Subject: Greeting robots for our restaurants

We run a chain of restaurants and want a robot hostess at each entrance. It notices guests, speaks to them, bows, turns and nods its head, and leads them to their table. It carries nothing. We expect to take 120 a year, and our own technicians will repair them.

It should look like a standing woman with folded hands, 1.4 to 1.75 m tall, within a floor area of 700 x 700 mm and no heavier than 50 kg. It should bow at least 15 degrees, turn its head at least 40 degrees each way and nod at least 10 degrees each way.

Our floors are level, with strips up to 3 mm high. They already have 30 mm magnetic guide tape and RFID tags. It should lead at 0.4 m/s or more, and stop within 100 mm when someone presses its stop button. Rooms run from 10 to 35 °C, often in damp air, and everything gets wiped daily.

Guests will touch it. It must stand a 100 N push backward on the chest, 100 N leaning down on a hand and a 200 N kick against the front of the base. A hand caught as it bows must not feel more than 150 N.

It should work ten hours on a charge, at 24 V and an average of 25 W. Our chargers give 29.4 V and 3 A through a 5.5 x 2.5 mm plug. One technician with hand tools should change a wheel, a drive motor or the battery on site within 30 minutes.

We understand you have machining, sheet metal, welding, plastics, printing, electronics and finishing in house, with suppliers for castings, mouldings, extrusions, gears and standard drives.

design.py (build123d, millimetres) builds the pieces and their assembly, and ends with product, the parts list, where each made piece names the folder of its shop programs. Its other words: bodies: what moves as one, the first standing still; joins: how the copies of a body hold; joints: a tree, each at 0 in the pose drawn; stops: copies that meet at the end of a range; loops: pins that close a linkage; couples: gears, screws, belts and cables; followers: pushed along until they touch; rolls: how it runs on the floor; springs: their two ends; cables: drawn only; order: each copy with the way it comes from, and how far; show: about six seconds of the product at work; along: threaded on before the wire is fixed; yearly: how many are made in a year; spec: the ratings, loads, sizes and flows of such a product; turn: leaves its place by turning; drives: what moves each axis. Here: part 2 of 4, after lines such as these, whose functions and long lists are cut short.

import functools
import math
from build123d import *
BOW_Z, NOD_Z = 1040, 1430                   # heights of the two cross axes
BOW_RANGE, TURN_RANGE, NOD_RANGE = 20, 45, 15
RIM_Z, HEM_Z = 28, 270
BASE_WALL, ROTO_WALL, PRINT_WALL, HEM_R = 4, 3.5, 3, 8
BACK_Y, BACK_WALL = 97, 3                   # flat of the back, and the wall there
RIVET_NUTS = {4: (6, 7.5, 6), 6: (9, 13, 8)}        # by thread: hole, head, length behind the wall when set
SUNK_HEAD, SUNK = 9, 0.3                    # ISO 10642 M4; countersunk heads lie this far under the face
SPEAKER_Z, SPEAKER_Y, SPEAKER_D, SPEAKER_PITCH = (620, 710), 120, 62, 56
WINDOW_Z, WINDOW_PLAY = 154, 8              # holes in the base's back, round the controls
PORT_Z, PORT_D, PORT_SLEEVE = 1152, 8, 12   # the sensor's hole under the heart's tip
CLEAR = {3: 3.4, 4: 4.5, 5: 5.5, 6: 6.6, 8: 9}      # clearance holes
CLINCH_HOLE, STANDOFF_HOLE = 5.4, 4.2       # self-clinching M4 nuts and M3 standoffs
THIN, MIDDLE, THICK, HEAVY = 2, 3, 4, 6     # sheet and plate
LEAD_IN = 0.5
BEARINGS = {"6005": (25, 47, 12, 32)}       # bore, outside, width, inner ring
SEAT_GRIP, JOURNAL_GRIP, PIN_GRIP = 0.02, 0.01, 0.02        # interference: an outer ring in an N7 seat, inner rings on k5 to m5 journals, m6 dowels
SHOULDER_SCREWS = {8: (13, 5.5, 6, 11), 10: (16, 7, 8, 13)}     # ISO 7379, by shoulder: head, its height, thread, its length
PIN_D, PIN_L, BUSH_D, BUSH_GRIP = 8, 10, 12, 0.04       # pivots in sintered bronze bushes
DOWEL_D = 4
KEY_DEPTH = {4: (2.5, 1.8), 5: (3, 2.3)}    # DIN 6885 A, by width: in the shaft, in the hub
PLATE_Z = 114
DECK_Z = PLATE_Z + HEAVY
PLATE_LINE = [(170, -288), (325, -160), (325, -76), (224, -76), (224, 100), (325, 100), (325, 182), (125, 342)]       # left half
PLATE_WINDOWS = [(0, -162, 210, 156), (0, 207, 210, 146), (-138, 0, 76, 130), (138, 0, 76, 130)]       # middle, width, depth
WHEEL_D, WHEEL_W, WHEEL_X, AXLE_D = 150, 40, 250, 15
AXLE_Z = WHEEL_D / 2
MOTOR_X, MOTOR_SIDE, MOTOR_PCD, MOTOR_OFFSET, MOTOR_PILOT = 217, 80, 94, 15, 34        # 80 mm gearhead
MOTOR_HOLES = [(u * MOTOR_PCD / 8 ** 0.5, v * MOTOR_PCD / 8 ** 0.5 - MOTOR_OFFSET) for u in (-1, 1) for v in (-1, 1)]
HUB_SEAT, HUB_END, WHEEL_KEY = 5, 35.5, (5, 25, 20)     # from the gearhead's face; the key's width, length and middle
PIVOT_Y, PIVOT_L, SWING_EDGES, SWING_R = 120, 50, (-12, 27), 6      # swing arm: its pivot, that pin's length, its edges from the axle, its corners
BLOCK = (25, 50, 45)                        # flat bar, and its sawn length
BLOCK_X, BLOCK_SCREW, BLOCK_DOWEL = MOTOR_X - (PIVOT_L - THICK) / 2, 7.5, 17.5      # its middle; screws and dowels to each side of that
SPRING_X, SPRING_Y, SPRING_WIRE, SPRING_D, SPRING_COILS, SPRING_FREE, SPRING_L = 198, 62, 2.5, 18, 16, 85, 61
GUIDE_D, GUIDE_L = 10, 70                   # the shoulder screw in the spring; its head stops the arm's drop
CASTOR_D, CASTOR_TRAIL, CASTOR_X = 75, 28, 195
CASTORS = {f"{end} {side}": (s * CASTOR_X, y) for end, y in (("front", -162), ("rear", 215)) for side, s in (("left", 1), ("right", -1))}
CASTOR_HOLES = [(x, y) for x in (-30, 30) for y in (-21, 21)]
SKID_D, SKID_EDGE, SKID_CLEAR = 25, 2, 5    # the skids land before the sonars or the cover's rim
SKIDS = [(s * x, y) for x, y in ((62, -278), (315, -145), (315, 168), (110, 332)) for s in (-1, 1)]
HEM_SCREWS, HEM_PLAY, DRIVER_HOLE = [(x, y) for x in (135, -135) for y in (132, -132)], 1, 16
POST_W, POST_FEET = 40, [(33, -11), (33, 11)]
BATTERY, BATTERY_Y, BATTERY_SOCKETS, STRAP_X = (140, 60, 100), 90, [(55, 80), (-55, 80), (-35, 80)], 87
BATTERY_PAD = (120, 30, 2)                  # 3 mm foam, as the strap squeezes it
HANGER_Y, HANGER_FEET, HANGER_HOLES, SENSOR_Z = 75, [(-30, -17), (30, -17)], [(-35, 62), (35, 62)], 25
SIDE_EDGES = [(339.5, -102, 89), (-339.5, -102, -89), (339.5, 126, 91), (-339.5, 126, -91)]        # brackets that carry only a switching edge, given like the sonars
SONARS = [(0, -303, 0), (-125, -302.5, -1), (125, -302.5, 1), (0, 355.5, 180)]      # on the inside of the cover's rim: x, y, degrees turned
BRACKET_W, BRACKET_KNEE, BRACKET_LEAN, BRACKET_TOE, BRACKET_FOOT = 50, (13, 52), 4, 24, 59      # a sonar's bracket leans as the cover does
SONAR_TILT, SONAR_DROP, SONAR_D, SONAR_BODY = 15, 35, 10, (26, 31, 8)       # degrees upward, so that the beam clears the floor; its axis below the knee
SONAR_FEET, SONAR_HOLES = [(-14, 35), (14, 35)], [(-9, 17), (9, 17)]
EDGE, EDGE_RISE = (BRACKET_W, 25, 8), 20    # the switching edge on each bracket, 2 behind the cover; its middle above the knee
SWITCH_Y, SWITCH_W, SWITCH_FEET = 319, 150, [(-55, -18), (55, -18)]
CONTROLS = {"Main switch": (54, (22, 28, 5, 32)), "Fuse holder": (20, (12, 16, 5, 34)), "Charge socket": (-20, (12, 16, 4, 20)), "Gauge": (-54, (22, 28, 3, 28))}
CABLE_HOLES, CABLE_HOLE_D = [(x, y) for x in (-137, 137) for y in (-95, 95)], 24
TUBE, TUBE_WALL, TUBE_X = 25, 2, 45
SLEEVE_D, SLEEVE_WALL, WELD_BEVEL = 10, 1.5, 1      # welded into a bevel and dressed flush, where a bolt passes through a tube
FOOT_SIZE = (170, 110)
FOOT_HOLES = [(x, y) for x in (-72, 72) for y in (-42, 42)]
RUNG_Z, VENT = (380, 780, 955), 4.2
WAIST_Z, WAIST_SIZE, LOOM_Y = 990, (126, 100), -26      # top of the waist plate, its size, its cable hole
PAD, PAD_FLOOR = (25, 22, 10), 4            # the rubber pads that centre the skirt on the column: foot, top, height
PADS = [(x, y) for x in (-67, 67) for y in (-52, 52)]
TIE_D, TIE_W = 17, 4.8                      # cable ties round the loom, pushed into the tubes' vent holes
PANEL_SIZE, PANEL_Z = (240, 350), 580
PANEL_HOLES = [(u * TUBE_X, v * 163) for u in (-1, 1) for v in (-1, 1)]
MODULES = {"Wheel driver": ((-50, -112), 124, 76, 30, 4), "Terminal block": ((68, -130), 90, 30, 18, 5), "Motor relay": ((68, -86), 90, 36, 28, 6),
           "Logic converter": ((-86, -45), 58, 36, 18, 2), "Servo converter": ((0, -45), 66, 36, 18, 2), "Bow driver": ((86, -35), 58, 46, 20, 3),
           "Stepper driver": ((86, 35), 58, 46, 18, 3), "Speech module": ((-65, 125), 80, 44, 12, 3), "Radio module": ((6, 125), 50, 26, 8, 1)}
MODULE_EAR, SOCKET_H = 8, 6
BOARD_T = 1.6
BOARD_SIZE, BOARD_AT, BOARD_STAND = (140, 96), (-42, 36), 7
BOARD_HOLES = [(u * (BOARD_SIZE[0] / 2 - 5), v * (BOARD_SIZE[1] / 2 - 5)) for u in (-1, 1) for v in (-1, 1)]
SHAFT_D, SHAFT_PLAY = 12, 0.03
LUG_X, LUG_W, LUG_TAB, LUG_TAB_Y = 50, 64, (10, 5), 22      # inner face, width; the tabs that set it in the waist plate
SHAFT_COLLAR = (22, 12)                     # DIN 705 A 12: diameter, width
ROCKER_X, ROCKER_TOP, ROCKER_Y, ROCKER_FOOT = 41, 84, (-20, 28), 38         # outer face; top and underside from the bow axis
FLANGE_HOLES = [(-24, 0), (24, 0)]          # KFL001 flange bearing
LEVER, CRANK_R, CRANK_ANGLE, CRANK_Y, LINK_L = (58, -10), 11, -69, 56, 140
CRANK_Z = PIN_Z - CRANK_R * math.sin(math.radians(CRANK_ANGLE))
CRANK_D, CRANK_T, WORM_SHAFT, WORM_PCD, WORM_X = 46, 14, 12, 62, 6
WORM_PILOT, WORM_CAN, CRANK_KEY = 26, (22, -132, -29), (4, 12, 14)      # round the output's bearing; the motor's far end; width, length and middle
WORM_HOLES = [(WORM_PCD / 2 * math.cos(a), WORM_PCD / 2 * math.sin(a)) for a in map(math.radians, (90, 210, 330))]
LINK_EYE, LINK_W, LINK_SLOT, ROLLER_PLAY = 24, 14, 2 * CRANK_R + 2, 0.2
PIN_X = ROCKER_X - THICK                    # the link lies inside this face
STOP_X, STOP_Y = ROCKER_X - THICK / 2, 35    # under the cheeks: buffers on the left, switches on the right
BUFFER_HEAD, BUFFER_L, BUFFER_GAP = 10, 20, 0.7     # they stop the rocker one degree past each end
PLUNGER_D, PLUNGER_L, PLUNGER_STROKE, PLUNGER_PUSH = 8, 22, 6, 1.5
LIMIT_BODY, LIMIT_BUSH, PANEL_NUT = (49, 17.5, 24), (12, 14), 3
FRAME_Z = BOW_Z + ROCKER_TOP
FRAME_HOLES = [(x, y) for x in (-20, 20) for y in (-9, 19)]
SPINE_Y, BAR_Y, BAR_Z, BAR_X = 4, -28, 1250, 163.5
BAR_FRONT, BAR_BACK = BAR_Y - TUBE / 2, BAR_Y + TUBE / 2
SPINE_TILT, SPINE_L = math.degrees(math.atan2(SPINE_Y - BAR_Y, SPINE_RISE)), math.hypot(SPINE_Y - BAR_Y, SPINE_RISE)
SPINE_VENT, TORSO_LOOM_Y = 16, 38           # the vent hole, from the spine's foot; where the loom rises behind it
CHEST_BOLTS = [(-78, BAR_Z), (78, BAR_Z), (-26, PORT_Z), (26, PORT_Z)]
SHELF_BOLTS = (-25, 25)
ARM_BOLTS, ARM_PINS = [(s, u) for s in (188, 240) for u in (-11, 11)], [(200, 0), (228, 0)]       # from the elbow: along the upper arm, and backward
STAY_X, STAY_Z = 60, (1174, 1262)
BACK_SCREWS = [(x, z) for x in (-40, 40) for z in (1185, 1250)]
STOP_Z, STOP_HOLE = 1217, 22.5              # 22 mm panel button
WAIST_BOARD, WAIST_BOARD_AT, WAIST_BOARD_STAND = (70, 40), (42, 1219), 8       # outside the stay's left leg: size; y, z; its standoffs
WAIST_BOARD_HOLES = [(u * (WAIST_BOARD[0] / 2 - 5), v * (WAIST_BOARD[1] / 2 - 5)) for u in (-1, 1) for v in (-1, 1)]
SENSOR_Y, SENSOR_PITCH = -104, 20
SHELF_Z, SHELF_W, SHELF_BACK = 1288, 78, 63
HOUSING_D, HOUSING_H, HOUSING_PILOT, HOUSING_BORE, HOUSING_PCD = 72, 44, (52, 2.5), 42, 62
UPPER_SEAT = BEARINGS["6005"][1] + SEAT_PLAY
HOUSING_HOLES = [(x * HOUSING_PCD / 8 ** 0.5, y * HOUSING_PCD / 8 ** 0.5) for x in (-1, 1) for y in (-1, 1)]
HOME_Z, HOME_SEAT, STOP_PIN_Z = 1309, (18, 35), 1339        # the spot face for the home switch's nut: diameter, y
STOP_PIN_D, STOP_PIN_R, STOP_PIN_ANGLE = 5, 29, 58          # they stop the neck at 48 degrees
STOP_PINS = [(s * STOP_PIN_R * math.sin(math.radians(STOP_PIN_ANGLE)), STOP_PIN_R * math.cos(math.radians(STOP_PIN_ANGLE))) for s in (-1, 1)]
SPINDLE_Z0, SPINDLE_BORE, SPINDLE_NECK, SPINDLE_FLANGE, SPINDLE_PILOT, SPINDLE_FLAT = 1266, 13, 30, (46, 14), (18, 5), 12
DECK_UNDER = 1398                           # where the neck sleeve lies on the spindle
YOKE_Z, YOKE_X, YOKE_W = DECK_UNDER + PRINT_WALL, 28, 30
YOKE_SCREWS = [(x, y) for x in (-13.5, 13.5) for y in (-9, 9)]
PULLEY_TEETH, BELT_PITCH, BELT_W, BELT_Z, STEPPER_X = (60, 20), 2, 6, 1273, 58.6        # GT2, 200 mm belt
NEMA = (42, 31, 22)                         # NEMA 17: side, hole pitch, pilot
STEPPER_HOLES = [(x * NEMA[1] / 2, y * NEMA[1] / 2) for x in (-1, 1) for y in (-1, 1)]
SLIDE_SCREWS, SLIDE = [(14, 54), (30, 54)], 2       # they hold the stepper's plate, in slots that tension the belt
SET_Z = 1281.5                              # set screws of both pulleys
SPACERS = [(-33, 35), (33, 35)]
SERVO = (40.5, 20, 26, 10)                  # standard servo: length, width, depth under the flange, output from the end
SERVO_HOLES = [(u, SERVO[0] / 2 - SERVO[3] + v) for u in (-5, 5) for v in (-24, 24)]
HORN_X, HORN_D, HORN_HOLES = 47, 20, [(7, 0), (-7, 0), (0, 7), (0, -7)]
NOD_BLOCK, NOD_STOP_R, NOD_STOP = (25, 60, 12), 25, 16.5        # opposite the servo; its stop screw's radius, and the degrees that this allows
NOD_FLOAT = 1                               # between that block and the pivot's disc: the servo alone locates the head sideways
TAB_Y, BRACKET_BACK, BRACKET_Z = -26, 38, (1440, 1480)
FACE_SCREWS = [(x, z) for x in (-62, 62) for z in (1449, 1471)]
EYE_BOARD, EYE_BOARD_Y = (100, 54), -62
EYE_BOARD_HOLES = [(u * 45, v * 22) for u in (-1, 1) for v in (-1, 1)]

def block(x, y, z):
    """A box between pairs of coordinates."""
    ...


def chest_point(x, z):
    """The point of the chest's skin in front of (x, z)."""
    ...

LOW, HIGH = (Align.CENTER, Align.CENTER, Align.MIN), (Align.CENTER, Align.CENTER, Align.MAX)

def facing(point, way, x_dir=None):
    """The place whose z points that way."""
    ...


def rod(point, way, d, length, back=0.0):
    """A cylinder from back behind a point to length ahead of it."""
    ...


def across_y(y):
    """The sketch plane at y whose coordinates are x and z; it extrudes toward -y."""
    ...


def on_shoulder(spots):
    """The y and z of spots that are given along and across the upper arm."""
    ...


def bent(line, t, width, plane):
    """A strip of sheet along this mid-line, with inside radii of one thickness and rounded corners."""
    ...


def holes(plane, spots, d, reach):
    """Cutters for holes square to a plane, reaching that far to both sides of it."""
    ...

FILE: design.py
def turned(profile):
    """A body round z from corners (diameter, z)."""
    with BuildPart() as part:
        with BuildSketch(Plane.XZ):
            Polygon(*[(d / 2, z) for d, z in profile], align=None)
        revolve(axis=Axis.Z)
    return part.part


def blind_thread(point, way, size, depth):
    """A tapped hole, and the core drill's run-on beneath it."""
    pitch = {3: 0.5, 4: 0.7, 6: 1, 8: 1.25}[size]
    return rod(point, way, size, depth).fuse(rod(point, way, round(size - pitch, 1), depth + 4 * pitch))


def mouths(part, d):
    """The upper edges of the holes of that diameter."""
    return part.edges().filter_by(GeomType.CIRCLE).filter_by(lambda edge: abs(edge.radius - d / 2) < 1e-3).group_by(Axis.Z)[-1]


def seat_of(bearing):
    """Diameter and depth of a bearing's seat."""
    return BEARINGS[bearing][1] - SEAT_GRIP, BEARINGS[bearing][2]


def spots_at(place, spots):
    """Spots (x, y) of a piece, carried to where it is placed."""
    return [tuple((place * Pos(*spot)).position)[:2] for spot in spots]


def dowel_hole(d, depth, past=0.2):
    """Reamed for a press fit, down from z = 0 and that far past the dowel; the drill runs on beneath it."""
    return turned([(0, 0), (d - PIN_GRIP, 0), (d - PIN_GRIP, -depth - past), (d - 0.2, -depth - past), (d - 0.2, -depth - 1), (0, -depth - 1 - 0.3 * (d - 0.2))])


def keyway(shaft, width, length, middle):
    """The cutter for a key's seat on the +y side of a shaft along z."""
    with BuildPart() as cutter:
        with BuildSketch(Plane((0, shaft / 2 - KEY_DEPTH[width][0], middle), x_dir=(0, 0, 1), z_dir=(0, 1, 0))):
            SlotOverall(length, width)
        extrude(amount=width)
    return cutter.part


def beside_blocks(offset):
    return [(side * BLOCK_X + s * offset, PIVOT_Y) for side in (1, -1) for s in (-1, 1)]


POSTS = [Pos(x, y, DECK_Z) * Rot(0, 0, math.copysign(90, y)) for x, y in HEM_SCREWS]
HANGERS = [Rot(0, 0, turn) * Pos(0, HANGER_Y) for turn in (180, 0)]
BRACKETS = [Pos(x, y) * Rot(0, 0, turn) for x, y, turn in SONARS + SIDE_EDGES]
SONAR_PLACES = BRACKETS[:len(SONARS)]
KNEE = facing((0, *BRACKET_KNEE), (0, -1, 0), (1, 0, 0))
SONAR_SEAT, EDGE_SEAT = KNEE * Rot(-SONAR_TILT, 0, 0) * Pos(0, -SONAR_DROP, -THICK / 2), KNEE * Rot(-BRACKET_LEAN, 0, 0) * Pos(0, EDGE_RISE, THICK / 2)
SPRINGS = [(side * SPRING_X, SPRING_Y) for side in (1, -1)]
CASTOR_SCREWS = [(x + u, y + v) for x, y in CASTORS.values() for u, v in CASTOR_HOLES]
POST_SCREWS = [spot for post in POSTS for spot in spots_at(post, POST_FEET)]
HANGER_SCREWS = [spot for hanger in HANGERS for spot in spots_at(hanger, HANGER_FEET)]
SONAR_SCREWS = [spot for bracket in BRACKETS for spot in spots_at(bracket, SONAR_FEET)]
STRAP_SCREWS = [(s * STRAP_X, BATTERY_Y) for s in (-1, 1)]
SWITCH_SCREWS = [(x, SWITCH_Y + y) for x, y in SWITCH_FEET]
MODULE_SCREWS = [(u + s * (w - MODULE_EAR) / 2, v) for (u, v), w, *_ in MODULES.values() for s in (-1, 1)]
STANDOFFS = [(BOARD_AT[0] + u, BOARD_AT[1] + v) for u, v in BOARD_HOLES]
BUFFERS, LIMITS = ([(side * STOP_X, way * STOP_Y) for way in (1, -1)] for side in (1, -1))
STAY_STANDOFFS = [(WAIST_BOARD_AT[0] + u, WAIST_BOARD_AT[1] + v) for u, v in WAIST_BOARD_HOLES]


def make_chassis_plate():
    """Tapped, so that castors and sensors come off from below; a driver reaches the hem's screws through four of its holes."""
    with BuildPart() as part:
        with BuildSketch() as outline:
            Polygon(*PLATE_LINE, *((-x, y) for x, y in PLATE_LINE[::-1]), align=None)
            fillet(outline.vertices(), 12)
            for x, y, wide, deep in PLATE_WINDOWS:
                with Locations((x, y)):
                    RectangleRounded(wide, deep, 25, mode=Mode.SUBTRACT)
            for spots, d in ((POST_SCREWS + HANGER_SCREWS + STRAP_SCREWS + SWITCH_SCREWS, 4), (CASTOR_SCREWS + SONAR_SCREWS, 6), (SPRINGS, 8),
                             (beside_blocks(BLOCK_DOWEL), DOWEL_D + 0.1), (beside_blocks(BLOCK_SCREW), CLEAR[6]), (FOOT_HOLES + SKIDS, CLEAR[8]),
                             (HEM_SCREWS, DRIVER_HOLE), (CABLE_HOLES, CABLE_HOLE_D)):
                with Locations(*spots):
                    Circle(d / 2, mode=Mode.SUBTRACT)
        extrude(amount=HEAVY)
    return part.part


def swing_arm():
    """Carries a gearmotor, hooks round the bearing block, and has a tab for the spring. Its origin is the gearhead's face, on the axle."""
    (low, top), x, inner, back = SWING_EDGES, THICK / 2, THICK / 2 - PIVOT_L, PIVOT_Y + 21
    spring, seat, side = SPRING_X - MOTOR_X, PLATE_Z - SPRING_L - AXLE_Z - THICK / 2, 2 * (top + MOTOR_OFFSET)
    with BuildPart() as part:
        with BuildSketch(Plane.YZ):
            with Locations((0, -MOTOR_OFFSET)):
                RectangleRounded(side, side, SWING_R)
        extrude(amount=THICK)
        add(bent([(x, 0), (x, back), (inner, back), (inner, PIVOT_Y - 14)], THICK, top - low, Plane.XY.offset((top + low) / 2)))
        add(bent([(x, 0), (x, seat), (spring - 13, seat)], THICK, 26, across_y(SPRING_Y)))
        add(holes(Plane.YZ, MOTOR_HOLES, CLEAR[5], 5) + holes(Plane.YZ, [(0, 0)], MOTOR_PILOT + 0.2, 5), mode=Mode.SUBTRACT)
        add(holes(Plane.YZ, [(PIVOT_Y, 0)], 6, 5) + holes(Plane.YZ.offset(inner), [(PIVOT_Y, 0)], PIN_D, 5), mode=Mode.SUBTRACT)
        with BuildSketch(Plane.XY.offset(seat)):
            with Locations((spring, SPRING_Y)):
                SlotCenterToCenter(4.5, GUIDE_D + 1, rotation=90)
        extrude(amount=THICK, both=True, mode=Mode.SUBTRACT)
    return part.part


def make_left_swing_arm():
    return swing_arm()


def make_right_swing_arm():
    with BuildPart() as part:
        add(mirror(swing_arm(), Plane.YZ, mode=Mode.PRIVATE))
    return part.part


def make_bearing_block():
    """Takes a bush in each end for the swing arm's pin, which lies on z; its top is dowelled and screwed to the chassis plate."""
    (wide, high, long), top = BLOCK, PLATE_Z - AXLE_Z
    with BuildPart() as part:
        with BuildSketch():
            with Locations((0, top - high / 2)):
                Rectangle(wide, high)
            Circle(BUSH_D / 2, mode=Mode.SUBTRACT)
        extrude(amount=long / 2, both=True)
        chamfer(part.edges().filter_by(GeomType.CIRCLE), LEAD_IN)
        for s in (-1, 1):
            add([blind_thread((0, top, s * BLOCK_SCREW), (0, -1, 0), 6, 16), facing((0, top, s * BLOCK_DOWEL), (0, 1, 0)) * dowel_hole(DOWEL_D, 10, 0.9)], mode=Mode.SUBTRACT)
    return part.part


def make_wheel_spring():
    return make_ring(SPRING_D - 2 * SPRING_WIRE, SPRING_D, 0, SPRING_L)


def make_skid():
    high = PLATE_Z - SKID_CLEAR
    with BuildPart() as part:
        add(turned([(0, 0), (SKID_D - 2 * SKID_EDGE, 0), (SKID_D, SKID_EDGE), (SKID_D, high), (0, high)]))
        add(blind_thread((0, 0, high), (0, 0, -1), 8, 24), mode=Mode.SUBTRACT)
    return part.part


def make_cover_post():
    """A Z from the chassis plate up to the base cover's top."""
    top = HEM_Z - BASE_WALL - DECK_Z - MIDDLE / 2
    with BuildPart() as part:
        add(bent([(-15, top), (17, top), (17, MIDDLE / 2), (44, MIDDLE / 2)], MIDDLE, POST_W, Plane.XZ))
        add(holes(Plane.XY, POST_FEET, CLEAR[4], 5) + holes(Plane.XY.offset(top), [(0, 0)], CLEAR[6], 5), mode=Mode.SUBTRACT)
    return part.part


def make_battery_tray():
    y = BATTERY[1] / 2 + 0.3 + THIN / 2
    with BuildPart() as part:
        add(bent([(-y, 28), (-y, THIN / 2), (y, THIN / 2), (y, 28)], THIN, 2 * STRAP_X + 24, Plane.YZ))
        add(holes(Plane.XY, [(-STRAP_X, 0), (STRAP_X, 0)], CLEAR[4], 5), mode=Mode.SUBTRACT)
    return part.part


def make_battery_strap():
    x, top, end = BATTERY[0] / 2 + 0.3 + THIN / 2, BATTERY[2] + BATTERY_PAD[2] + THIN / 2, STRAP_X + 11
    with BuildPart() as part:
        add(bent([(-end, THIN / 2), (-x, THIN / 2), (-x, top), (x, top), (x, THIN / 2), (end, THIN / 2)], THIN, 30, Plane.XZ))
        add(holes(Plane.XY, [(-STRAP_X, 0), (STRAP_X, 0)], CLEAR[4], 5), mode=Mode.SUBTRACT)
    return part.part


def make_sensor_hanger():
    """Aluminium, so that it leaves the guide tape's field alone."""
    with BuildPart() as part:
        add(bent([(-THIN / 2, 52), (-THIN / 2, PLATE_Z - THIN / 2), (-28, PLATE_Z - THIN / 2)], THIN, 90, Plane.YZ))
        add(holes(Plane.XY.offset(PLATE_Z), HANGER_FEET, CLEAR[4], 5) + holes(Plane.XZ, HANGER_HOLES, CLEAR[4], 5), mode=Mode.SUBTRACT)
    return part.part


def make_sonar_bracket():
    """Its leg carries a switching edge; its toe tilts the sonar up, and backs the cover's rim against a kick. Those at the sides have no sonar."""
    (y, z), top, tilt = BRACKET_KNEE, PLATE_Z - THICK / 2, math.radians(SONAR_TILT)
    toe, heel = (y - BRACKET_TOE * math.sin(tilt), z - BRACKET_TOE * math.cos(tilt)), (y + (top - z) * math.tan(math.radians(BRACKET_LEAN)), top)
    with BuildPart() as part:
        add(bent([toe, BRACKET_KNEE, heel, (BRACKET_FOOT, top)], THICK, BRACKET_W, Plane.YZ))
        add(holes(Plane.XY.offset(top), SONAR_FEET, CLEAR[6], 5) + holes(Plane(SONAR_SEAT), SONAR_HOLES, 3, 5), mode=Mode.SUBTRACT)
    return part.part


def make_switch_plate():
    """Stands on the chassis behind holes in the cover, so that the cover lifts off without wires."""
    high = WINDOW_Z - DECK_Z
    with BuildPart() as part:
        add(bent([(-THIN / 2, high + 22), (-THIN / 2, THIN / 2), (-28, THIN / 2)], THIN, SWITCH_W, Plane.YZ))
        add(holes(Plane.XY, SWITCH_FEET, CLEAR[4], 5), mode=Mode.SUBTRACT)
        add([cutter for x, (d, *_) in CONTROLS.values() for cutter in holes(Plane.XZ, [(x, high)], d + 0.4, 5)], mode=Mode.SUBTRACT)
    return part.part


def square_tube(length, across=(), d=VENT, bevel=0):
    """Along z from 0, with holes right through along y at these heights."""
    with BuildPart() as part:
        with BuildSketch():
            RectangleRounded(TUBE, TUBE, TUBE_WALL)
            Rectangle(TUBE - 2 * TUBE_WALL, TUBE - 2 * TUBE_WALL, mode=Mode.SUBTRACT)
        extrude(amount=length)
        add(holes(Plane.XZ, [(0, z) for z in across], d, TUBE), mode=Mode.SUBTRACT)
        if bevel:
            chamfer(part.edges().filter_by(GeomType.CIRCLE).filter_by(lambda edge: abs(edge.arc_center.Y) > TUBE / 2 - 0.1), bevel)
    return part.part


COLUMN_L, RUNG_L = WAIST_Z - DECK_Z - 2 * HEAVY, 2 * TUBE_X - TUBE


def make_column_tube():
    return square_tube(COLUMN_L, sorted({PANEL_Z + v - DECK_Z - HEAVY for _, v in PANEL_HOLES}), SLEEVE_D, WELD_BEVEL)


def make_sleeve():
    with BuildPart() as part:
        with BuildSketch():
            Circle(SLEEVE_D / 2)
            Circle(SLEEVE_D / 2 - SLEEVE_WALL, mode=Mode.SUBTRACT)
        extrude(amount=TUBE)
    return part.part


def make_rung():
    return square_tube(RUNG_L, [RUNG_L / 2])


def make_column_foot():
    with BuildPart() as part:
        with BuildSketch():
            RectangleRounded(*FOOT_SIZE, 8)
            with Locations(*FOOT_HOLES):
                Circle(CLEAR[8] / 2, mode=Mode.SUBTRACT)
        extrude(amount=HEAVY)
    return part.part


def make_waist_plate():
    """With an ear for each of the skirt's pads, and slots for the lugs' tabs."""
    with BuildPart() as part:
        with BuildSketch():
            RectangleRounded(*WAIST_SIZE, 5)
            for x, y in PADS:
                SlotCenterPoint((0.8 * x, 0.8 * y), (x, y), 18)
            with Locations((PIN_X - PIN_L / 2, WAIST_SIZE[1] / 2)):        # lets the link pass, should the crank go right round
                RectangleRounded(12, 11, 2.5, mode=Mode.SUBTRACT)
            with GridLocations(2 * LUG_X + HEAVY, 2 * LUG_TAB_Y, 2, 2):
                Rectangle(HEAVY + 0.2, LUG_TAB[0] + 0.2, mode=Mode.SUBTRACT)
            for spots, d in ((PADS, 4), (BUFFERS, 6), (LIMITS, LIMIT_BUSH[0] + 0.4), ([(0, LOOM_Y)], CABLE_HOLE_D)):
                with Locations(*spots):
                    Circle(d / 2, mode=Mode.SUBTRACT)
        extrude(amount=HEAVY)
    return part.part


def make_bow_lug():
    """Drawn in y and z about the bow axis."""
    foot, half = WAIST_Z - BOW_Z, LUG_W / 2
    with BuildPart() as part:
        with BuildSketch() as outline:
            Polygon((-half, foot), (half, foot), (0, 46), align=None)
            fillet(outline.vertices().sort_by(Axis.Y)[-1], 14)
            with Locations((-LUG_TAB_Y, foot), (LUG_TAB_Y, foot)):
                Rectangle(*LUG_TAB, align=(Align.CENTER, Align.MAX))
            Circle(SHAFT_D / 2, mode=Mode.SUBTRACT)
        extrude(amount=HEAVY)
        chamfer(mouths(part, SHAFT_D), LEAD_IN)
    return part.part


def make_worm_plate():
    """Hangs under the waist plate, behind the top rung. Drawn in y and z about the crank's axis."""
    front, top = TUBE / 2 - CRANK_Y, WAIST_Z - HEAVY - CRANK_Z
    with BuildPart() as part:
        with BuildSketch() as outline:
            Polygon((front, -27), (37, -27), (37, 20), (-6, top), (front, top), align=None)
            fillet(outline.vertices().filter_by_position(Axis.Y, -30, 25), 6)
            Circle(WORM_PILOT / 2 + 0.1, mode=Mode.SUBTRACT)
            Rectangle(40, WORM_SHAFT + 1, align=(Align.MIN, Align.CENTER), mode=Mode.SUBTRACT)       # lets the motor's shaft in from behind
            with Locations(*WORM_HOLES):
                Circle(CLEAR[5] / 2, mode=Mode.SUBTRACT)
        extrude(amount=HEAVY)
    return part.part


def make_electronics_panel():
    with BuildPart() as part:
        with BuildSketch():
            RectangleRounded(*PANEL_SIZE, 8)
            for spots, d in ((PANEL_HOLES, CLEAR[6]), (MODULE_SCREWS, 3), (STANDOFFS, STANDOFF_HOLE)):
                with Locations(*spots):
                    Circle(d / 2, mode=Mode.SUBTRACT)
        extrude(amount=MIDDLE)
    return part.part


def bare_board(size, spots):
    with BuildPart() as part:
        with BuildSketch():
            RectangleRounded(*size, 3)
            with Locations(*spots):
                Circle(1.6, mode=Mode.SUBTRACT)
        extrude(amount=BOARD_T)
    return part.part


def make_controller_board():
    return bare_board(BOARD_SIZE, BOARD_HOLES)


def make_waist_board():
    return bare_board(WAIST_BOARD, WAIST_BOARD_HOLES)


def make_eye_board():
    return bare_board(EYE_BOARD, EYE_BOARD_HOLES)


def make_rocker_cheek():
    """Drawn in y and z about the bow axis. Its foot comes down on the switches or the buffers, and its tail is the link's lever."""
    (front, back), foot, (y, z), bow = ROCKER_Y, -ROCKER_FOOT, LEVER, math.radians(BOW_RANGE)
    heel = (foot * math.tan(bow / 2), foot)
    toe = (heel[0] - 56 * math.cos(bow), foot + 56 * math.sin(bow))
    with BuildPart() as part:
        with BuildSketch() as cheek:
            Polygon((front, ROCKER_TOP), (front, 40), (toe[0], 0), toe, heel, (STOP_Y + 12, foot), (y + 10, z - 7), (y + 10, z + 10), (back, 40), (back, ROCKER_TOP), align=None)
            fillet(cheek.vertices().filter_by_position(Axis.Y, foot - 1, 41), 8)
            for spots, d in ((FLANGE_HOLES, CLEAR[6]), ([(0, 0)], SHAFT_D + 2), ([LEVER], 6)):
                with Locations(*spots):
                    Circle(d / 2, mode=Mode.SUBTRACT)
        extrude(amount=THICK)
    return part.part


def make_rocker_top():
    """Welded between the cheeks, and tapped for the torso frame."""
    with BuildPart() as part:
        with BuildSketch():
            with Locations((0, sum(ROCKER_Y) / 2)):
                Rectangle(2 * PIN_X, ROCKER_Y[1] - ROCKER_Y[0])
            with Locations(*FRAME_HOLES):
                Circle(3, mode=Mode.SUBTRACT)
        extrude(amount=HEAVY)
    return part.part


SHAFT_END = LUG_X + HEAVY + SHAFT_COLLAR[1] + 1


def make_bow_shaft():
    d = SHAFT_D - SHAFT_PLAY
    half = [(d, SHAFT_END - 0.8), (d - 1.6, SHAFT_END), (0, SHAFT_END)]
    return turned([*((d, -z) for d, z in half[::-1]), *half])


def make_crank():
    """A disc with its keyway on +x, the link's pin on -x and the set screw on -y."""
    key = CRANK_KEY[0]
    with BuildPart() as part:
        add(turned([(WORM_SHAFT + 1, 0), (CRANK_D - 1, 0), (CRANK_D, 0.5), (CRANK_D, CRANK_T - 0.5), (CRANK_D - 1, CRANK_T), (WORM_SHAFT + 1, CRANK_T),
                    (WORM_SHAFT, CRANK_T - 0.5), (WORM_SHAFT, 0.5)]))
        add(block((0, WORM_SHAFT / 2 + KEY_DEPTH[key][1]), (-key / 2, key / 2), (0, CRANK_T)), mode=Mode.SUBTRACT)
        add([rod((-CRANK_R, 0, 0), (0, 0, 1), 6, CRANK_T), rod((0, 0, CRANK_T / 2), (0, -1, 0), 5, CRANK_D)], mode=Mode.SUBTRACT)
    return part.part


def make_link():
    """A bush is pressed into the crank's end; the rocker's bush rolls in the slot, and lies against its far end."""
    middle = (LINK_L - (LINK_SLOT + ROLLER_PLAY) / 2, 0)
    with BuildPart() as part:
        with BuildSketch() as outline:
            Circle(LINK_EYE / 2)
            Rectangle(LINK_L, LINK_W, align=(Align.MIN, Align.CENTER))
            with Locations(middle):
                SlotCenterToCenter(LINK_SLOT, LINK_EYE + 1)
            fillet(outline.vertices().filter_by(lambda v: abs(abs(v.Y) - LINK_W / 2) < 0.01), 10)
            Circle(BUSH_D / 2, mode=Mode.SUBTRACT)
            with Locations(middle):
                SlotCenterToCenter(LINK_SLOT, BUSH_D + BUSH_GRIP + ROLLER_PLAY, mode=Mode.SUBTRACT)
        extrude(amount=HEAVY)
        chamfer(mouths(part, BUSH_D), LEAD_IN)
    return part.part


def make_frame_foot():
    """Bolts onto the rocker; its upstand takes the chest's lower bolts."""
    y = BAR_FRONT + THICK / 2
    with BuildPart() as part:
        add(bent([(y, PORT_Z + 12 - FRAME_Z), (y, THICK / 2), (ROCKER_Y[1] + 2, THICK / 2)], THICK, 76, Plane.YZ))
        add(holes(Plane.XY, FRAME_HOLES, CLEAR[6], 6) + holes(across_y(y), [(x, z - FRAME_Z) for x, z in CHEST_BOLTS[2:]], CLEAR[6], 5), mode=Mode.SUBTRACT)
    return part.part


def make_spine():
    """Leans forward from the foot to the shoulder bar; both ends are cut level."""
    normal = Vector(0, math.sin(math.radians(SPINE_TILT)), math.cos(math.radians(SPINE_TILT)))
    with BuildPart() as part:
        add(square_tube(SPINE_L + 20, [SPINE_VENT + 10]).translate((0, 0, -10)))
        split(bisect_by=Plane((0, 0, 0), z_dir=normal))
        split(bisect_by=Plane((0, 0, SPINE_L), z_dir=normal), keep=Keep.BOTTOM)
    return part.part


def make_shoulder_bar():
    return square_tube(2 * BAR_X, [BAR_X + x for x in (*SHELF_BOLTS, CHEST_BOLTS[0][0], CHEST_BOLTS[1][0])], SLEEVE_D, WELD_BEVEL)


def make_shoulder_plate():
    """Drawn in y and z from the bar's height: it closes the bar's end and runs down the arm's flat."""
    with BuildPart() as part:
        with BuildSketch() as outline:
            Polygon((-45, -18), (-23, -46), (16, -50), (28, 24), (-45, 28), align=None)
            fillet(outline.vertices(), 8)
            for spots, d in ((ARM_BOLTS, CLEAR[6]), (ARM_PINS, DOWEL_D - PIN_GRIP)):
                with Locations(*[(y, z - BAR_Z) for y, z in on_shoulder(spots)]):
                    Circle(d / 2, mode=Mode.SUBTRACT)
        extrude(amount=HEAVY)
    return part.part


STAY_BACK = BACK_Y - BACK_WALL - 0.1


def make_back_stay():
    """A hat on the shoulder bar that carries the torso's back and the waist board. Its origin is on the floor."""
    x, foot, web, end, (low, high) = STAY_X + THIN / 2, BAR_BACK + THIN / 2, STAY_BACK - THIN / 2, CHEST_BOLTS[1][0] + 12, STAY_Z
    with BuildPart() as part:
        add(bent([(-end, foot), (-x, foot), (-x, web), (x, web), (x, foot), (end, foot)], THIN, high - low, Plane.XY.offset((low + high) / 2)))
        with BuildSketch(Plane.YZ):
            Polygon((foot - 5, low - 1), (79, low - 1), (79, low + 22), (5, low + 22), (foot + 10, BAR_Z - 12), (foot - 5, BAR_Z - 12), align=None)
        extrude(amount=end + 1, both=True, mode=Mode.SUBTRACT)
        add(holes(across_y(foot), CHEST_BOLTS[:2], CLEAR[6], 3) + holes(across_y(web), BACK_SCREWS, CLINCH_HOLE, 3), mode=Mode.SUBTRACT)
        add(holes(across_y(web), [(0, STOP_Z)], 34, 3) + holes(Plane.YZ.offset(x), STAY_STANDOFFS, STANDOFF_HOLE, 3), mode=Mode.SUBTRACT)
    return part.part

def make_neck_shelf():
    """Its origin is on the neck's axis, on its top face."""
    y, z = BAR_FRONT - MIDDLE / 2, -MIDDLE / 2
    with BuildPart() as part:
        add(bent([(y, BAR_Z - 11 - SHELF_Z), (y, z), (SHELF_BACK, z)], MIDDLE, SHELF_W, Plane.YZ))
        with BuildSketch():
            Circle(HOUSING_PILOT[0] / 2 + 0.1)
            with Locations(*HOUSING_HOLES, *SPACERS):
                Circle(CLEAR[4] / 2)
            with Locations(*SLIDE_SCREWS):
                SlotCenterToCenter(SLIDE, CLEAR[4])
        extrude(amount=-MIDDLE, mode=Mode.SUBTRACT)
        add(holes(across_y(y), [(x, BAR_Z - SHELF_Z) for x in SHELF_BOLTS], CLEAR[6], 3), mode=Mode.SUBTRACT)
    return part.part


def make_stepper_plate():
    """Lies on the shelf by its tail, and slides out backward with the stepper. Its origin is on the neck's axis."""
    half, (x, y) = NEMA[0] / 2, SLIDE_SCREWS[0]
    inner, outer, tail = STEPPER_X - half, STEPPER_X + half, 2 * y - SHELF_BACK
    with BuildPart() as part:
        with BuildSketch() as outline:
            Polygon((inner, -half), (outer, -half), (outer, half), (STEPPER_X, SHELF_BACK), (x - 8, SHELF_BACK), (x - 8, tail), (inner + 4, tail), (inner, half), align=None)
            fillet(outline.vertices(), 3)
            with Locations(*SLIDE_SCREWS):
                Circle(2, mode=Mode.SUBTRACT)
            with Locations((STEPPER_X, 0)):
                Circle(NEMA[2] / 2 + 0.1, mode=Mode.SUBTRACT)
                with Locations(*STEPPER_HOLES):
                    Circle(CLEAR[3] / 2, mode=Mode.SUBTRACT)
        extrude(amount=MIDDLE)
    return part.part


def make_neck_housing():
    """A 6005 bearing in each end: the lower is pressed in, the upper slides in with the spindle. Its origin is the face that stands on the shelf."""
    (pilot, low), (seat, deep), top = HOUSING_PILOT, seat_of("6005"), HOUSING_H
    with BuildPart() as part:
        add(turned([(seat + 1, -low), (pilot - 1, -low), (pilot, 0.5 - low), (pilot, 0), (HOUSING_D, 0), (HOUSING_D, top - 0.5), (HOUSING_D - 1, top), (UPPER_SEAT + 1, top),
                    (UPPER_SEAT, top - 0.5), (UPPER_SEAT, top - deep), (HOUSING_BORE, top - deep), (HOUSING_BORE, deep - low), (seat, deep - low), (seat, 0.5 - low)]))
        add([blind_thread((x, y, 0), (0, 0, 1), 4, 11) for x, y in HOUSING_HOLES], mode=Mode.SUBTRACT)
        add([Pos(x, y, top) * dowel_hole(STOP_PIN_D, 10) for x, y in STOP_PINS], mode=Mode.SUBTRACT)
        add([rod((0, y, HOME_Z - SHELF_Z), (0, 1, 0), d, HOUSING_D) for d, y in ((8, 0), HOME_SEAT)], mode=Mode.SUBTRACT)
    return part.part


SPINDLE_SHOULDER, SPINDLE_TOP = SHELF_Z + HOUSING_H - SPINDLE_Z0, DECK_UNDER - SPINDLE_Z0


def make_spindle():
    """Hollow for the head's loom, with a flat for the pulley's screw, a pocket for the home magnet and a hole for the stop pin."""
    d, (flange, thick), (pilot, high), top = BEARINGS["6005"][0] + JOURNAL_GRIP, SPINDLE_FLANGE, SPINDLE_PILOT, SPINDLE_TOP
    with BuildPart() as part:
        add(turned([(SPINDLE_BORE, 1), (SPINDLE_BORE + 2, 0), (d - 1.6, 0), (d, 0.8), (d, SPINDLE_SHOULDER), (SPINDLE_NECK, SPINDLE_SHOULDER), (SPINDLE_NECK, top - thick),
                    (flange, top - thick), (flange, top), (pilot, top), (pilot, top + high - 0.5), (pilot - 1, top + high),
                    (SPINDLE_BORE + 2, top + high), (SPINDLE_BORE, top + high - 1)]))
        add([blind_thread((x, y, top), (0, 0, -1), 4, 9) for x, y in YOKE_SCREWS], mode=Mode.SUBTRACT)
        flat = SET_Z - SPINDLE_Z0
        add(block((-d, d), (SPINDLE_FLAT, d), (flat - 3, flat + 3)), mode=Mode.SUBTRACT)
        add(rod((0, d / 2 - 2.4, HOME_Z - SPINDLE_Z0), (0, 1, 0), 4.1, 5), mode=Mode.SUBTRACT)
        add(rod((0, 0, STOP_PIN_Z - SPINDLE_Z0), (0, 1, 0), STOP_PIN_D - PIN_GRIP, SPINDLE_NECK), mode=Mode.SUBTRACT)
    return part.part


def make_servo_bracket():
    """An L that sits against the spindle's pilot; its leg takes the servo or the pivot block. Its origin is on the neck's axis, on its underside."""
    x, axis, (long, wide, _, end) = YOKE_X - MIDDLE / 2, NOD_Z - YOKE_Z, SERVO
    with BuildPart() as part:
        add(bent([(5, MIDDLE / 2), (x, MIDDLE / 2), (x, axis + 41)], MIDDLE, YOKE_W, Plane.XZ))
        with BuildSketch(Plane.YZ):
            with Locations((0, axis + long / 2 - end)):
                Rectangle(wide + 0.4, long + 0.4)
            with Locations(*[(u, axis + v) for u, v in SERVO_HOLES]):
                Circle(1.5)
        extrude(amount=YOKE_X, mode=Mode.SUBTRACT)
        add(holes(Plane.XY, [(0, 0)], SPINDLE_PILOT[0] + 0.2, 4) + holes(Plane.XY, YOKE_SCREWS[2:], CLEAR[4], 4), mode=Mode.SUBTRACT)
    return part.part


def make_pivot_block():
    """Carries the nod's bush and stop screw on the servo's hole pattern. The nod axis lies on z."""
    wide, high, thick = NOD_BLOCK
    with BuildPart() as part:
        with BuildSketch():
            with Locations((0, SERVO[0] / 2 - SERVO[3])):
                Rectangle(wide, high)
            for spots, d in (([(0, 0)], BUSH_D), ([(0, NOD_STOP_R)], 6), (SERVO_HOLES, CLEAR[3])):
                with Locations(*spots):
                    Circle(d / 2, mode=Mode.SUBTRACT)
        extrude(amount=thick)
        chamfer(mouths(part, BUSH_D), LEAD_IN)
    return part.part


NOD_DISC = HORN_X - YOKE_X - NOD_BLOCK[2] - NOD_FLOAT


def make_nod_pivot():
    """A disc like the servo's horn, with a stub that runs in the pivot block."""
    d = PIN_D - SHAFT_PLAY
    with BuildPart() as part:
        add(turned([(0, -PIN_L), (d - 1, -PIN_L), (d, 0.5 - PIN_L), (d, 0), (HORN_D, 0), (HORN_D, NOD_DISC), (0, NOD_DISC)]))
        add([rod((u, v, 0), (0, 0, 1), 3, NOD_DISC) for u, v in HORN_HOLES], mode=Mode.SUBTRACT)
    return part.part


def make_head_bracket():
    """A hat whose legs hang on the servo's horn and the pivot, and whose tabs take the face. Its origin is on the nod axis."""
    x, tab, web, (low, high) = HORN_X + THIN / 2, TAB_Y + THIN / 2, BRACKET_BACK - THIN / 2, (z - NOD_Z for z in BRACKET_Z)
    end = FACE_SCREWS[-1][0] + 9
    with BuildPart() as part:
        add(bent([(-end, tab), (-x, tab), (-x, web), (x, web), (x, tab), (end, tab)], THIN, high - low, Plane.XY.offset((low + high) / 2)))
        for side in (-1, 1):
            with BuildSketch(Plane.YZ.offset(side * x)):
                with Locations((0, low / 2)):
                    Rectangle(26, low)
                Circle(13)
            extrude(amount=THIN / 2, both=True)
        with BuildSketch(Plane.YZ.offset(-x)):      # the stop screw's slot
            SlotArc(Edge.make_circle(NOD_STOP_R, start_angle=90 - NOD_STOP + 0.5, end_angle=90 + NOD_STOP - 0.5), PIN_D + 0.4)
        extrude(amount=THIN, both=True, mode=Mode.SUBTRACT)
        add(holes(Plane.YZ, HORN_HOLES, CLEAR[3], end) + holes(across_y(tab), [(u, z - NOD_Z) for u, z in FACE_SCREWS], CLEAR[4], 2), mode=Mode.SUBTRACT)
    return part.part


# ================================================================ bought units, all
def make_gearmotor():
    """80 mm gearhead, brushless motor and brake; the output lies on z, out of the face at z = 0."""
    with BuildPart() as part:
        with BuildSketch():
            with Locations((0, -MOTOR_OFFSET)):
                RectangleRounded(MOTOR_SIDE, MOTOR_SIDE, 6)
        extrude(amount=-56)
        with Locations((0, -MOTOR_OFFSET, -56)):
            Cylinder(38, 49, align=HIGH)
        chamfer(part.faces().sort_by(Axis.Z)[0].edges(), 4)
        add(rod((0, -MOTOR_OFFSET, -105), (0, 0, -1), 60, 35))
        add(block((-44, -30), (-25, -5), (-92, -68)))       # socket for phases, Hall sensors and brake
        Cylinder(MOTOR_PILOT / 2, 3, align=LOW)
        add([rod((0, 0, 3), (0, 0, -1), AXLE_D + 3.1, 23), *(rod((u, v, 0), (0, 0, -1), 5, 16) for u, v in MOTOR_HOLES)], mode=Mode.SUBTRACT)
    return part.part


def make_gearmotor_shaft():
    end = HUB_END - 0.5
    with BuildPart() as part:
        add(turned([(0, -20), (AXLE_D + 3, -20), (AXLE_D + 3, HUB_SEAT), (AXLE_D, HUB_SEAT), (AXLE_D, end - 0.5), (AXLE_D - 1, end), (0, end)]))
        add([keyway(AXLE_D, *WHEEL_KEY), rod((0, 0, end), (0, 0, -1), 6, 17)], mode=Mode.SUBTRACT)
    return part.part


def make_key(width, length):
    with BuildPart() as part:
        with BuildSketch():
            SlotOverall(length, width)
        extrude(amount=width)
    return part.part


def make_wheel_hub():
    """Its boss reaches in to the shoulder of the gearhead's shaft."""
    inner, outer, rim, key = MOTOR_X + HUB_SEAT - WHEEL_X, MOTOR_X + HUB_END - WHEEL_X, WHEEL_W / 2 - 1, WHEEL_KEY[0]
    with BuildPart() as part:
        add(turned([(AXLE_D + 0.04, inner), (28, inner), (34, outer - 8), (112, outer - 8), (118, -rim), (126, -rim), (126, rim), (118, rim), (112, outer), (AXLE_D + 0.04, outer)]))
        add(block((-key / 2, key / 2), (0, AXLE_D / 2 + KEY_DEPTH[key][1]), (inner, outer)), mode=Mode.SUBTRACT)
        with PolarLocations(38, 6):
            Cylinder(11, WHEEL_W, mode=Mode.SUBTRACT)
    return part.part


def tyre(d, width, bore, edge):
    with BuildPart() as part:
        Cylinder(d / 2, width)
        fillet(part.edges().filter_by(GeomType.CIRCLE), edge)
        Cylinder(bore / 2, width, mode=Mode.SUBTRACT)
    return part.part


def make_tyre():
    return tyre(WHEEL_D, WHEEL_W, 126, 7)


def make_castor_plate():
    """Top plate, ball race and kingpin; z = 0 is the mounting face."""
    with BuildPart() as part:
        with BuildSketch():
            RectangleRounded(80, 60, 6)
            with Locations(*CASTOR_HOLES):
                Circle(CLEAR[6] / 2, mode=Mode.SUBTRACT)
        extrude(amount=-3)
        add(turned([(0, -3), (46, -3), (46, -11), (12, -11), (12, -19.1), (26, -19.1), (26, -23), (0, -23)]))
    return part.part


def make_castor_fork():
    axle = (CASTOR_TRAIL, CASTOR_D / 2 - PLATE_Z)
    with BuildPart() as part:
        add(turned([(12.1, -11.05), (50, -11.05), (50, -19), (12.1, -19)]))
        for side in (-1, 1):
            with BuildSketch(Plane.YZ.offset(side * 15.5)) as leg:
                Polygon((-18, -18), (-18, -36), (axle[0] - 6, axle[1] - 10), (axle[0] + 12, axle[1] - 10), (axle[0] + 10, -50), (18, -18), align=None)
                fillet(leg.vertices().filter_by_position(Axis.Y, -100, -30), 8)
            extrude(amount=1.5, both=True)
        add([rod((0, *axle), (1, 0, 0), 8, 19, back=19), rod((0, -10, -30), (1, 0, 0), 10, 15, back=15)])
    return part.part


def make_castor_wheel():
    return tyre(CASTOR_D, 27.8, 8.1, 8)


def make_battery():
    """With plus, minus and charge sockets on its back."""
    with BuildPart() as part:
        Box(*BATTERY, align=LOW)
        fillet(part.edges(), 3)
        with Locations(*[(x, BATTERY[1] / 2, z) for x, z in BATTERY_SOCKETS]):
            Box(12, 2, 10)
    return part.part


def floor_sensor(width, deep, tall):
    """Hangs by its back at y = 0; its socket is on its end."""
    with BuildPart() as part:
        add(block((-width / 2, width / 2), (0, deep), (SENSOR_Z, SENSOR_Z + tall)))
        fillet(part.edges().filter_by(Axis.X), 2)
        add(rod((width / 2, deep / 2, 60), (1, 0, 0), 10, 6))
        add([rod((x, 0, z), (0, 1, 0), 4, 11) for x, z in HANGER_HOLES], mode=Mode.SUBTRACT)
    return part.part


TRACK, TAG = (170, 17, 50), (110, 20, 55)


def make_track_sensor():
    return floor_sensor(*TRACK)


def make_tag_reader():
    return floor_sensor(*TAG)


def make_sonar():
    """Its face lies on z = 0, and its nose looks along z."""
    wide, high, deep = SONAR_BODY
    with BuildPart() as part:
        add(block((-wide / 2, wide / 2), (-6, high - 6), (-deep, 0)))
        add([rod((0, 0, 0), (0, 0, 1), SONAR_D, 5), rod((0, high - 6, -deep / 2), (0, 1, 0), 6, 4)])
        add(holes(Plane.XY, SONAR_HOLES, CLEAR[3], deep), mode=Mode.SUBTRACT)
    return part.part


def make_bumper_edge():
    with BuildPart() as part:
        Box(*EDGE, align=LOW)
        fillet(part.edges().filter_by(Axis.X).group_by(Axis.Z)[-1], 5)
    return part.part


def socket_spots(width, height, depth, count):
    """The mouths of a module's row of sockets."""
    pitch = (width - 2 * MODULE_EAR) / count
    return [Vector((k - (count - 1) / 2) * pitch, 7 - height / 2, depth + SOCKET_H) for k in range(count)]


def make_module(width, height, depth, count):
    """A cased module with two ears and a row of keyed sockets; the larger ones have cooling ribs."""
    body = width - 2 * MODULE_EAR
    with BuildPart() as part:
        with BuildSketch():
            RectangleRounded(width, height, 2)
            with GridLocations(width - MODULE_EAR, 0, 2, 1):
                Circle(CLEAR[3] / 2, mode=Mode.SUBTRACT)
        extrude(amount=2)
        Box(body, height, depth, align=LOW)
        with Locations(*socket_spots(width, height, depth, count)):
            Box(min(body / count - 1.5, 16), 9, SOCKET_H, align=HIGH)
        if height > 40 and depth > 15:
            with Locations((0, 8, depth)):
                with GridLocations(8, 0, int(body / 8), 1):
                    Box(4, height - 16, 10, mode=Mode.SUBTRACT)
    return part.part


def make_control(d, bezel, high, deep):
    """A panel switch, socket or gauge: its bezel stands on z = 0, its threaded body and terminals behind."""
    return turned([(0, high), (bezel * 0.6, high), (bezel * 0.7, 2), (bezel - 1, 2), (bezel, 1.5), (bezel, 0), (d, 0), (d, -12), (d - 1.5, -12), (d - 1.5, -deep), (0, -deep)])


def make_stop_button():
    with BuildPart() as part:
        add(turned([(0, 26), (22, 25.5), (36, 23), (40, 19), (40, 15), (20, 13), (20, 8), (28, 8), (29, 0), (22, 0), (22, -14), (20.5, -14), (20.5, -42), (0, -42)]))
    return part.part


def make_speaker():
    """Its frame lies on z = 0 and sounds toward -z."""
    with BuildPart() as part:
        with BuildSketch():
            RectangleRounded(SPEAKER_PITCH + 11, SPEAKER_PITCH + 11, 6)
            with GridLocations(SPEAKER_PITCH, SPEAKER_PITCH, 2, 2):
                Circle(1.6, mode=Mode.SUBTRACT)
        extrude(amount=2.5)
        add(turned([(0, 2), (SPEAKER_D, 2), (36, 15), (42, 15), (42, 26), (0, 26)]))
        add(turned([(0, 0), (SPEAKER_D - 4, 0), (18, 10), (0, 7)]), mode=Mode.SUBTRACT)
    return part.part


def make_presence_sensor():
    """Its snout looks along z through the chest."""
    with BuildPart() as part:
        with BuildSketch():
            RectangleRounded(SENSOR_PITCH + 7, 14, 2)
            with GridLocations(SENSOR_PITCH, 0, 2, 1):
                Circle(1.6, mode=Mode.SUBTRACT)
        extrude(amount=-2)
        Box(12, 14, 9, align=HIGH)
        Cylinder(PORT_D / 2 - 0.2, round(SENSOR_Y - chest_point(0, PORT_Z).Y + 2), align=LOW)
    return part.part


def make_worm_motor():
    """The output lies on z, out of the face at z = 0; the motor hangs down beside it."""
    with BuildPart() as part:
        Cylinder(40, 42, align=HIGH)
        chamfer(part.faces().sort_by(Axis.Z)[0].edges(), 5)
        Cylinder(WORM_PILOT / 2, HEAVY, align=LOW)
        add([rod(WORM_CAN, (0, 1, 0), 56, 100), rod(WORM_CAN, (0, 1, 0), 26, 148)])
        add([rod((0, 0, HEAVY), (0, 0, -1), WORM_SHAFT + 0.1, HEAVY + 20), *(rod((u, v, 0), (0, 0, -1), 5, 12) for u, v in WORM_HOLES)], mode=Mode.SUBTRACT)
    return part.part


def make_worm_shaft():
    d, end = WORM_SHAFT - SHAFT_PLAY, PIN_X - PIN_L - WORM_X - 0.3
    with BuildPart() as part:
        add(turned([(0, -20), (d, -20), (d, end - 0.4), (d - 0.8, end), (0, end)]))
        add(keyway(WORM_SHAFT, *CRANK_KEY), mode=Mode.SUBTRACT)
    return part.part


def make_flange_bearing():
    with BuildPart() as part:
        with BuildSketch() as flange:
            Polygon((-44, 0), (0, -21), (44, 0), (0, 21), align=None)
            fillet(flange.vertices().filter_by_position(Axis.Y, -1, 1), 9)
            fillet(flange.vertices().filter_by_position(Axis.X, -1, 1), 19)
            with Locations(*FLANGE_HOLES):
                Circle(CLEAR[6] / 2, mode=Mode.SUBTRACT)
        extrude(amount=5.5)
        Cylinder(17, 12, align=LOW)
        Cylinder(9.05, 12, align=LOW, mode=Mode.SUBTRACT)
    return part.part


def make_flange_bearing_ring():
    """The inner ring, with its set screw's hole on +y."""
    with BuildPart() as part:
        add(turned([(SHAFT_D, 1), (18, 1), (18, 12.1), (22, 12.1), (22, 20), (SHAFT_D, 20)]))
        add(rod((0, 0, 16), (0, 1, 0), 4, 12), mode=Mode.SUBTRACT)
    return part.part


def make_limit_switch():
    """Its threaded bush stands on z = 0."""
    d, high = LIMIT_BUSH
    with BuildPart() as part:
        Box(*LIMIT_BODY, align=HIGH)
        fillet(part.edges().filter_by(Axis.Z), 3)
        Cylinder(d / 2, high, align=LOW)
        add(rod((0, 0, high), (0, 0, -1), PLUNGER_D + 0.1, PLUNGER_L), mode=Mode.SUBTRACT)
    return part.part


def make_plunger():
    with BuildPart() as part:
        Cylinder(PLUNGER_D / 2, PLUNGER_L, align=HIGH)
        fillet(part.faces().sort_by(Axis.Z)[-1].edges(), 3)
    return part.part


def make_buffer():
    """A hexagon bolt with a urethane cap; its head stands on z = 0."""
    with BuildPart() as part:
        with BuildSketch():
            RegularPolygon(5, 6, major_radius=False)
        extrude(amount=BUFFER_HEAD - 4)
        add(turned([(0, BUFFER_HEAD), (9, BUFFER_HEAD), (9.6, BUFFER_HEAD - 4), (9.6, 0), *shank(6, BUFFER_L)]))
    return part.part


def make_stepper():
    with BuildPart() as part:
        Box(NEMA[0], NEMA[0], 40, align=HIGH)
        chamfer(part.edges().filter_by(Axis.Z), 4)
        Cylinder(NEMA[2] / 2, 2, align=LOW)
        add(block((NEMA[0] / 2, NEMA[0] / 2 + 6), (-8, 8), (-36, -28)))
        add([rod((0, 0, 2), (0, 0, -1), 5.1, 22), *(rod((u, v, 0), (0, 0, -1), 3, 6.5) for u, v in STEPPER_HOLES)], mode=Mode.SUBTRACT)
    return part.part


def make_stepper_shaft():
    with BuildPart() as part:
        add(turned([(0, -20), (4.98, -20), (4.98, 23.6), (4.2, 24), (0, 24)]))
        add(block((-5, 5), (2, 5), (4, 24)), mode=Mode.SUBTRACT)
    return part.part


def pulley_r(teeth):
    return teeth * BELT_PITCH / (2 * math.pi) - 0.254


def make_pulley(teeth, bore, hub, top, screw):
    """GT2 pulley about the belt's middle plane, hub up to top, with its set screw's hole on +y."""
    r, half = pulley_r(teeth), BELT_W / 2 + 0.5
    with BuildPart() as part:
        with BuildSketch():
            Circle(r)
            with PolarLocations(r - 0.15, teeth):
                Circle(0.6, mode=Mode.SUBTRACT)
        extrude(amount=half, both=True)
        add([rod((0, 0, s * half), (0, 0, s), 2 * r + 4, 1) for s in (-1, 1)])
        add(rod((0, 0, half), (0, 0, 1), hub, top - half))
        add([rod((0, 0, 0), (0, 0, 1), bore, 20, back=20), rod((0, 0, SET_Z - BELT_Z), (0, 1, 0), screw, hub)], mode=Mode.SUBTRACT)
    return part.part


def make_belt():
    """Its teeth are left off."""
    big, small = map(pulley_r, PULLEY_TEETH)
    sine = (big - small) / STEPPER_X
    cosine = math.sqrt(1 - sine ** 2)
    with BuildPart() as part:
        with BuildSketch():
            for back, mode in ((0.7, Mode.ADD), (0, Mode.SUBTRACT)):
                a, b = big + back, small + back
                with BuildLine():
                    ThreePointArc((a * sine, a * cosine), (-a, 0), (a * sine, -a * cosine))
                    Line((a * sine, -a * cosine), (STEPPER_X + b * sine, -b * cosine))
                    ThreePointArc((STEPPER_X + b * sine, -b * cosine), (STEPPER_X + b, 0), (STEPPER_X + b * sine, b * cosine))
                    Line((STEPPER_X + b * sine, b * cosine), (a * sine, a * cosine))
                make_face(mode=mode)
        extrude(amount=BELT_W / 2, both=True)
    return part.part


def make_home_switch():
    """M8 Hall switch; its face is at z = 0."""
    return turned([(0, 0), (8, 0), (8, 32), (5, 32), (5, 36), (0, 36)])


def make_servo():
    """The output lies on z; z = 0 is the flange's underside."""
    long, wide, deep, end = SERVO
    with BuildPart() as part:
        add(block((-wide / 2, wide / 2), (-end, long - end), (-deep, 10)))
        add(block((-wide / 2, wide / 2), (-end - 7, long - end + 7), (0, 2.5)))
        Cylinder(6.5, 12.5, align=LOW)
        add([rod((0, 0, 12.5), (0, 0, -1), 6.1, 8), *holes(Plane.XY, SERVO_HOLES, CLEAR[3], 3)], mode=Mode.SUBTRACT)
    return part.part


def make_servo_horn():
    face = HORN_X - YOKE_X
    with BuildPart() as part:
        add(turned([(0, 4.5), (6, 4.5), (6, 12.6), (9, 12.6), (9, face - 4.5), (HORN_D, face - 4.5), (HORN_D, face), (0, face)]))
        add([rod((u, v, face), (0, 0, -1), 3, 4.5) for u, v in HORN_HOLES], mode=Mode.SUBTRACT)
    return part.part


# ================================================================ standard parts, all
def socket_screw(profile, flats, top, deep):
    with BuildPart() as part:
        add(turned(profile))
        with BuildSketch(Plane.XY.offset(top)):
            RegularPolygon(flats / 2, 6, major_radius=False)
        extrude(amount=-deep, mode=Mode.SUBTRACT)
    return part.part


def shank(d, length):
    return [(d, 0), (d, 0.12 * d - length), (0.76 * d, -length), (0, -length)]


def make_cap_screw(d, length):
    head, flats = {3: (5.5, 2.5), 4: (7, 3), 5: (8.5, 4), 6: (10, 5), 8: (13, 6)}[d]
    return socket_screw([(0, d), (0.9 * head, d), (head, 0.9 * d), (head, 0), *shank(d, length)], flats, d, 0.55 * d)


def make_button_screw(d, length):
    head, flats, high = {4: (7.6, 2.5, 2.2), 6: (10.5, 4, 3.3)}[d]
    return socket_screw([(0, high), (0.5 * head, high), (0.9 * head, 0.4 * high), (head, 0.15 * high), (head, 0), *shank(d, length)], flats, high, 0.6 * high)


def make_sunk_screw(length):
    return socket_screw([(0, 0), (SUNK_HEAD - 0.04, 0), (4, -2.48), *shank(4, length)[1:]], 2.5, 0, 1.7)


def make_set_screw(d, length):
    return socket_screw([(0, 0), *shank(d, length)], d / 2, 0, 0.45 * length)


def make_shoulder_screw(d, length):
    """Its shoulder stands on z = 0."""
    head, high, size, long = SHOULDER_SCREWS[d]
    return socket_screw([(0, length + high), (head, length + high), (head, length), (d - 0.03, length), (d - 0.03, 0), *shank(size, long)], d / 2, length + high, 0.6 * high)


def make_tapping_screw(length):
    with BuildPart() as part:
        add(turned([(0, 2.4), (3.6, 2.4), (5.5, 1.4), (5.5, 0), (2.9, 0), (2.9, 2.3 - length), (0.6, -length), (0, -length)]))
        add([block((-1.4, 1.4), (-0.3, 0.3), (1, 3)), block((-0.3, 0.3), (-1.4, 1.4), (1, 3))], mode=Mode.SUBTRACT)
    return part.part


def make_nut(d, flats, high, collar=0.0):
    with BuildPart() as part:
        with BuildSketch():
            RegularPolygon(flats / 2, 6, major_radius=False)
        extrude(amount=high)
        if collar:
            Cylinder(0.47 * flats, high + collar, align=LOW)
        Cylinder(d / 2, high + collar, align=LOW, mode=Mode.SUBTRACT)
    return part.part


def make_ring(bore, outside, z0, z1):
    """A washer, bush, insert, standoff or bearing ring."""
    return turned([(bore, z0), (outside, z0), (outside, z1), (bore, z1)])


def make_bush():
    return make_ring(PIN_D, BUSH_D + BUSH_GRIP, 0.1 - PIN_L / 2, PIN_L / 2 - 0.1)


def make_inner_ring(name):
    bore, _, wide, ring_d = BEARINGS[name]
    return make_ring(bore, ring_d, 0, wide)


def make_outer_ring(name):
    _, outside, wide, ring_d = BEARINGS[name]
    return turned([(ring_d + 0.1, 0.3), (outside - 5, 0.3), (outside - 5, 0), (outside, 0), (outside, wide), (outside - 5, wide), (outside - 5, wide - 0.3), (ring_d + 0.1, wide - 0.3)])


def make_clinch_nut():
    return turned([(4, -0.9), (CLINCH_HOLE, -0.9), (CLINCH_HOLE, 0), (7.9, 0), (7.9, 2), (4, 2)])


def make_rivet_nut(d, grip, high=0.0):
    """As set, in a wall from z = 0 to -grip; its head stands that high, or is countersunk."""
    hole, head, tail = RIVET_NUTS[d]
    top = [(d + 0.6, high), (head - 1, high), (head, high - 0.5), (head, 0), (hole, 0)] if high else [(d + 0.6, -SUNK), (head, -SUNK), (hole, (hole - head) / 2 - SUNK)]
    return turned([*top, (hole, -grip), (1.4 * hole, -grip), (1.4 * hole, -grip - 1.2), (hole, -grip - 1.2), (hole, -grip - tail), (d, -grip - tail), (d, -grip - 1), (d + 0.6, -grip - 1)])


def make_pin(d, length):
    """A dowel, a light pipe or a disc magnet."""
    return turned([(0, 0), (d - 0.4, 0), (d, 0.2), (d, length - 0.2), (d - 0.4, length), (0, length)])


def make_shaft_collar():
    """With its set screw's hole on +y."""
    d, wide = SHAFT_COLLAR
    with BuildPart() as part:
        add(make_ring(SHAFT_D, d, 0, wide))
        add(rod((0, 0, wide / 2), (0, 1, 0), 6, d), mode=Mode.SUBTRACT)
    return part.part


def make_battery_pad():
    with BuildPart() as part:
        Box(*BATTERY_PAD, align=LOW)
    return part.part


def make_waist_pad():
    foot, top, high = PAD
    return turned([(CLEAR[4], 0), (foot, 0), (top, high), (10, high), (10, PAD_FLOOR), (CLEAR[4], PAD_FLOOR)])


def make_loom_tie(reach):
    """Its split, barbed stem snaps into a tube's wall at z = 0; its loop lies that far out, round y."""
    with BuildPart() as part:
        stem, catch, top = VENT - 0.1, -TUBE_WALL - 0.1, reach - TIE_D / 2 - 0.3
        add(turned([(0, -5.5), (VENT - 1, -5.5), (VENT + 0.7, catch), (stem, catch), (stem, 0), (10, 0), (10, 1.5), (TIE_W - 0.4, 1.5), (TIE_W - 0.4, top), (0, top)]))
        add(block((-0.8, 0.8), (-VENT, VENT), (-6, 0)), mode=Mode.SUBTRACT)
        with BuildSketch(Plane.XZ):
            with Locations((0, reach)):
                Circle(TIE_D / 2 + 1.2)
                Circle(TIE_D / 2, mode=Mode.SUBTRACT)
        extrude(amount=TIE_W / 2, both=True)
    return part.part
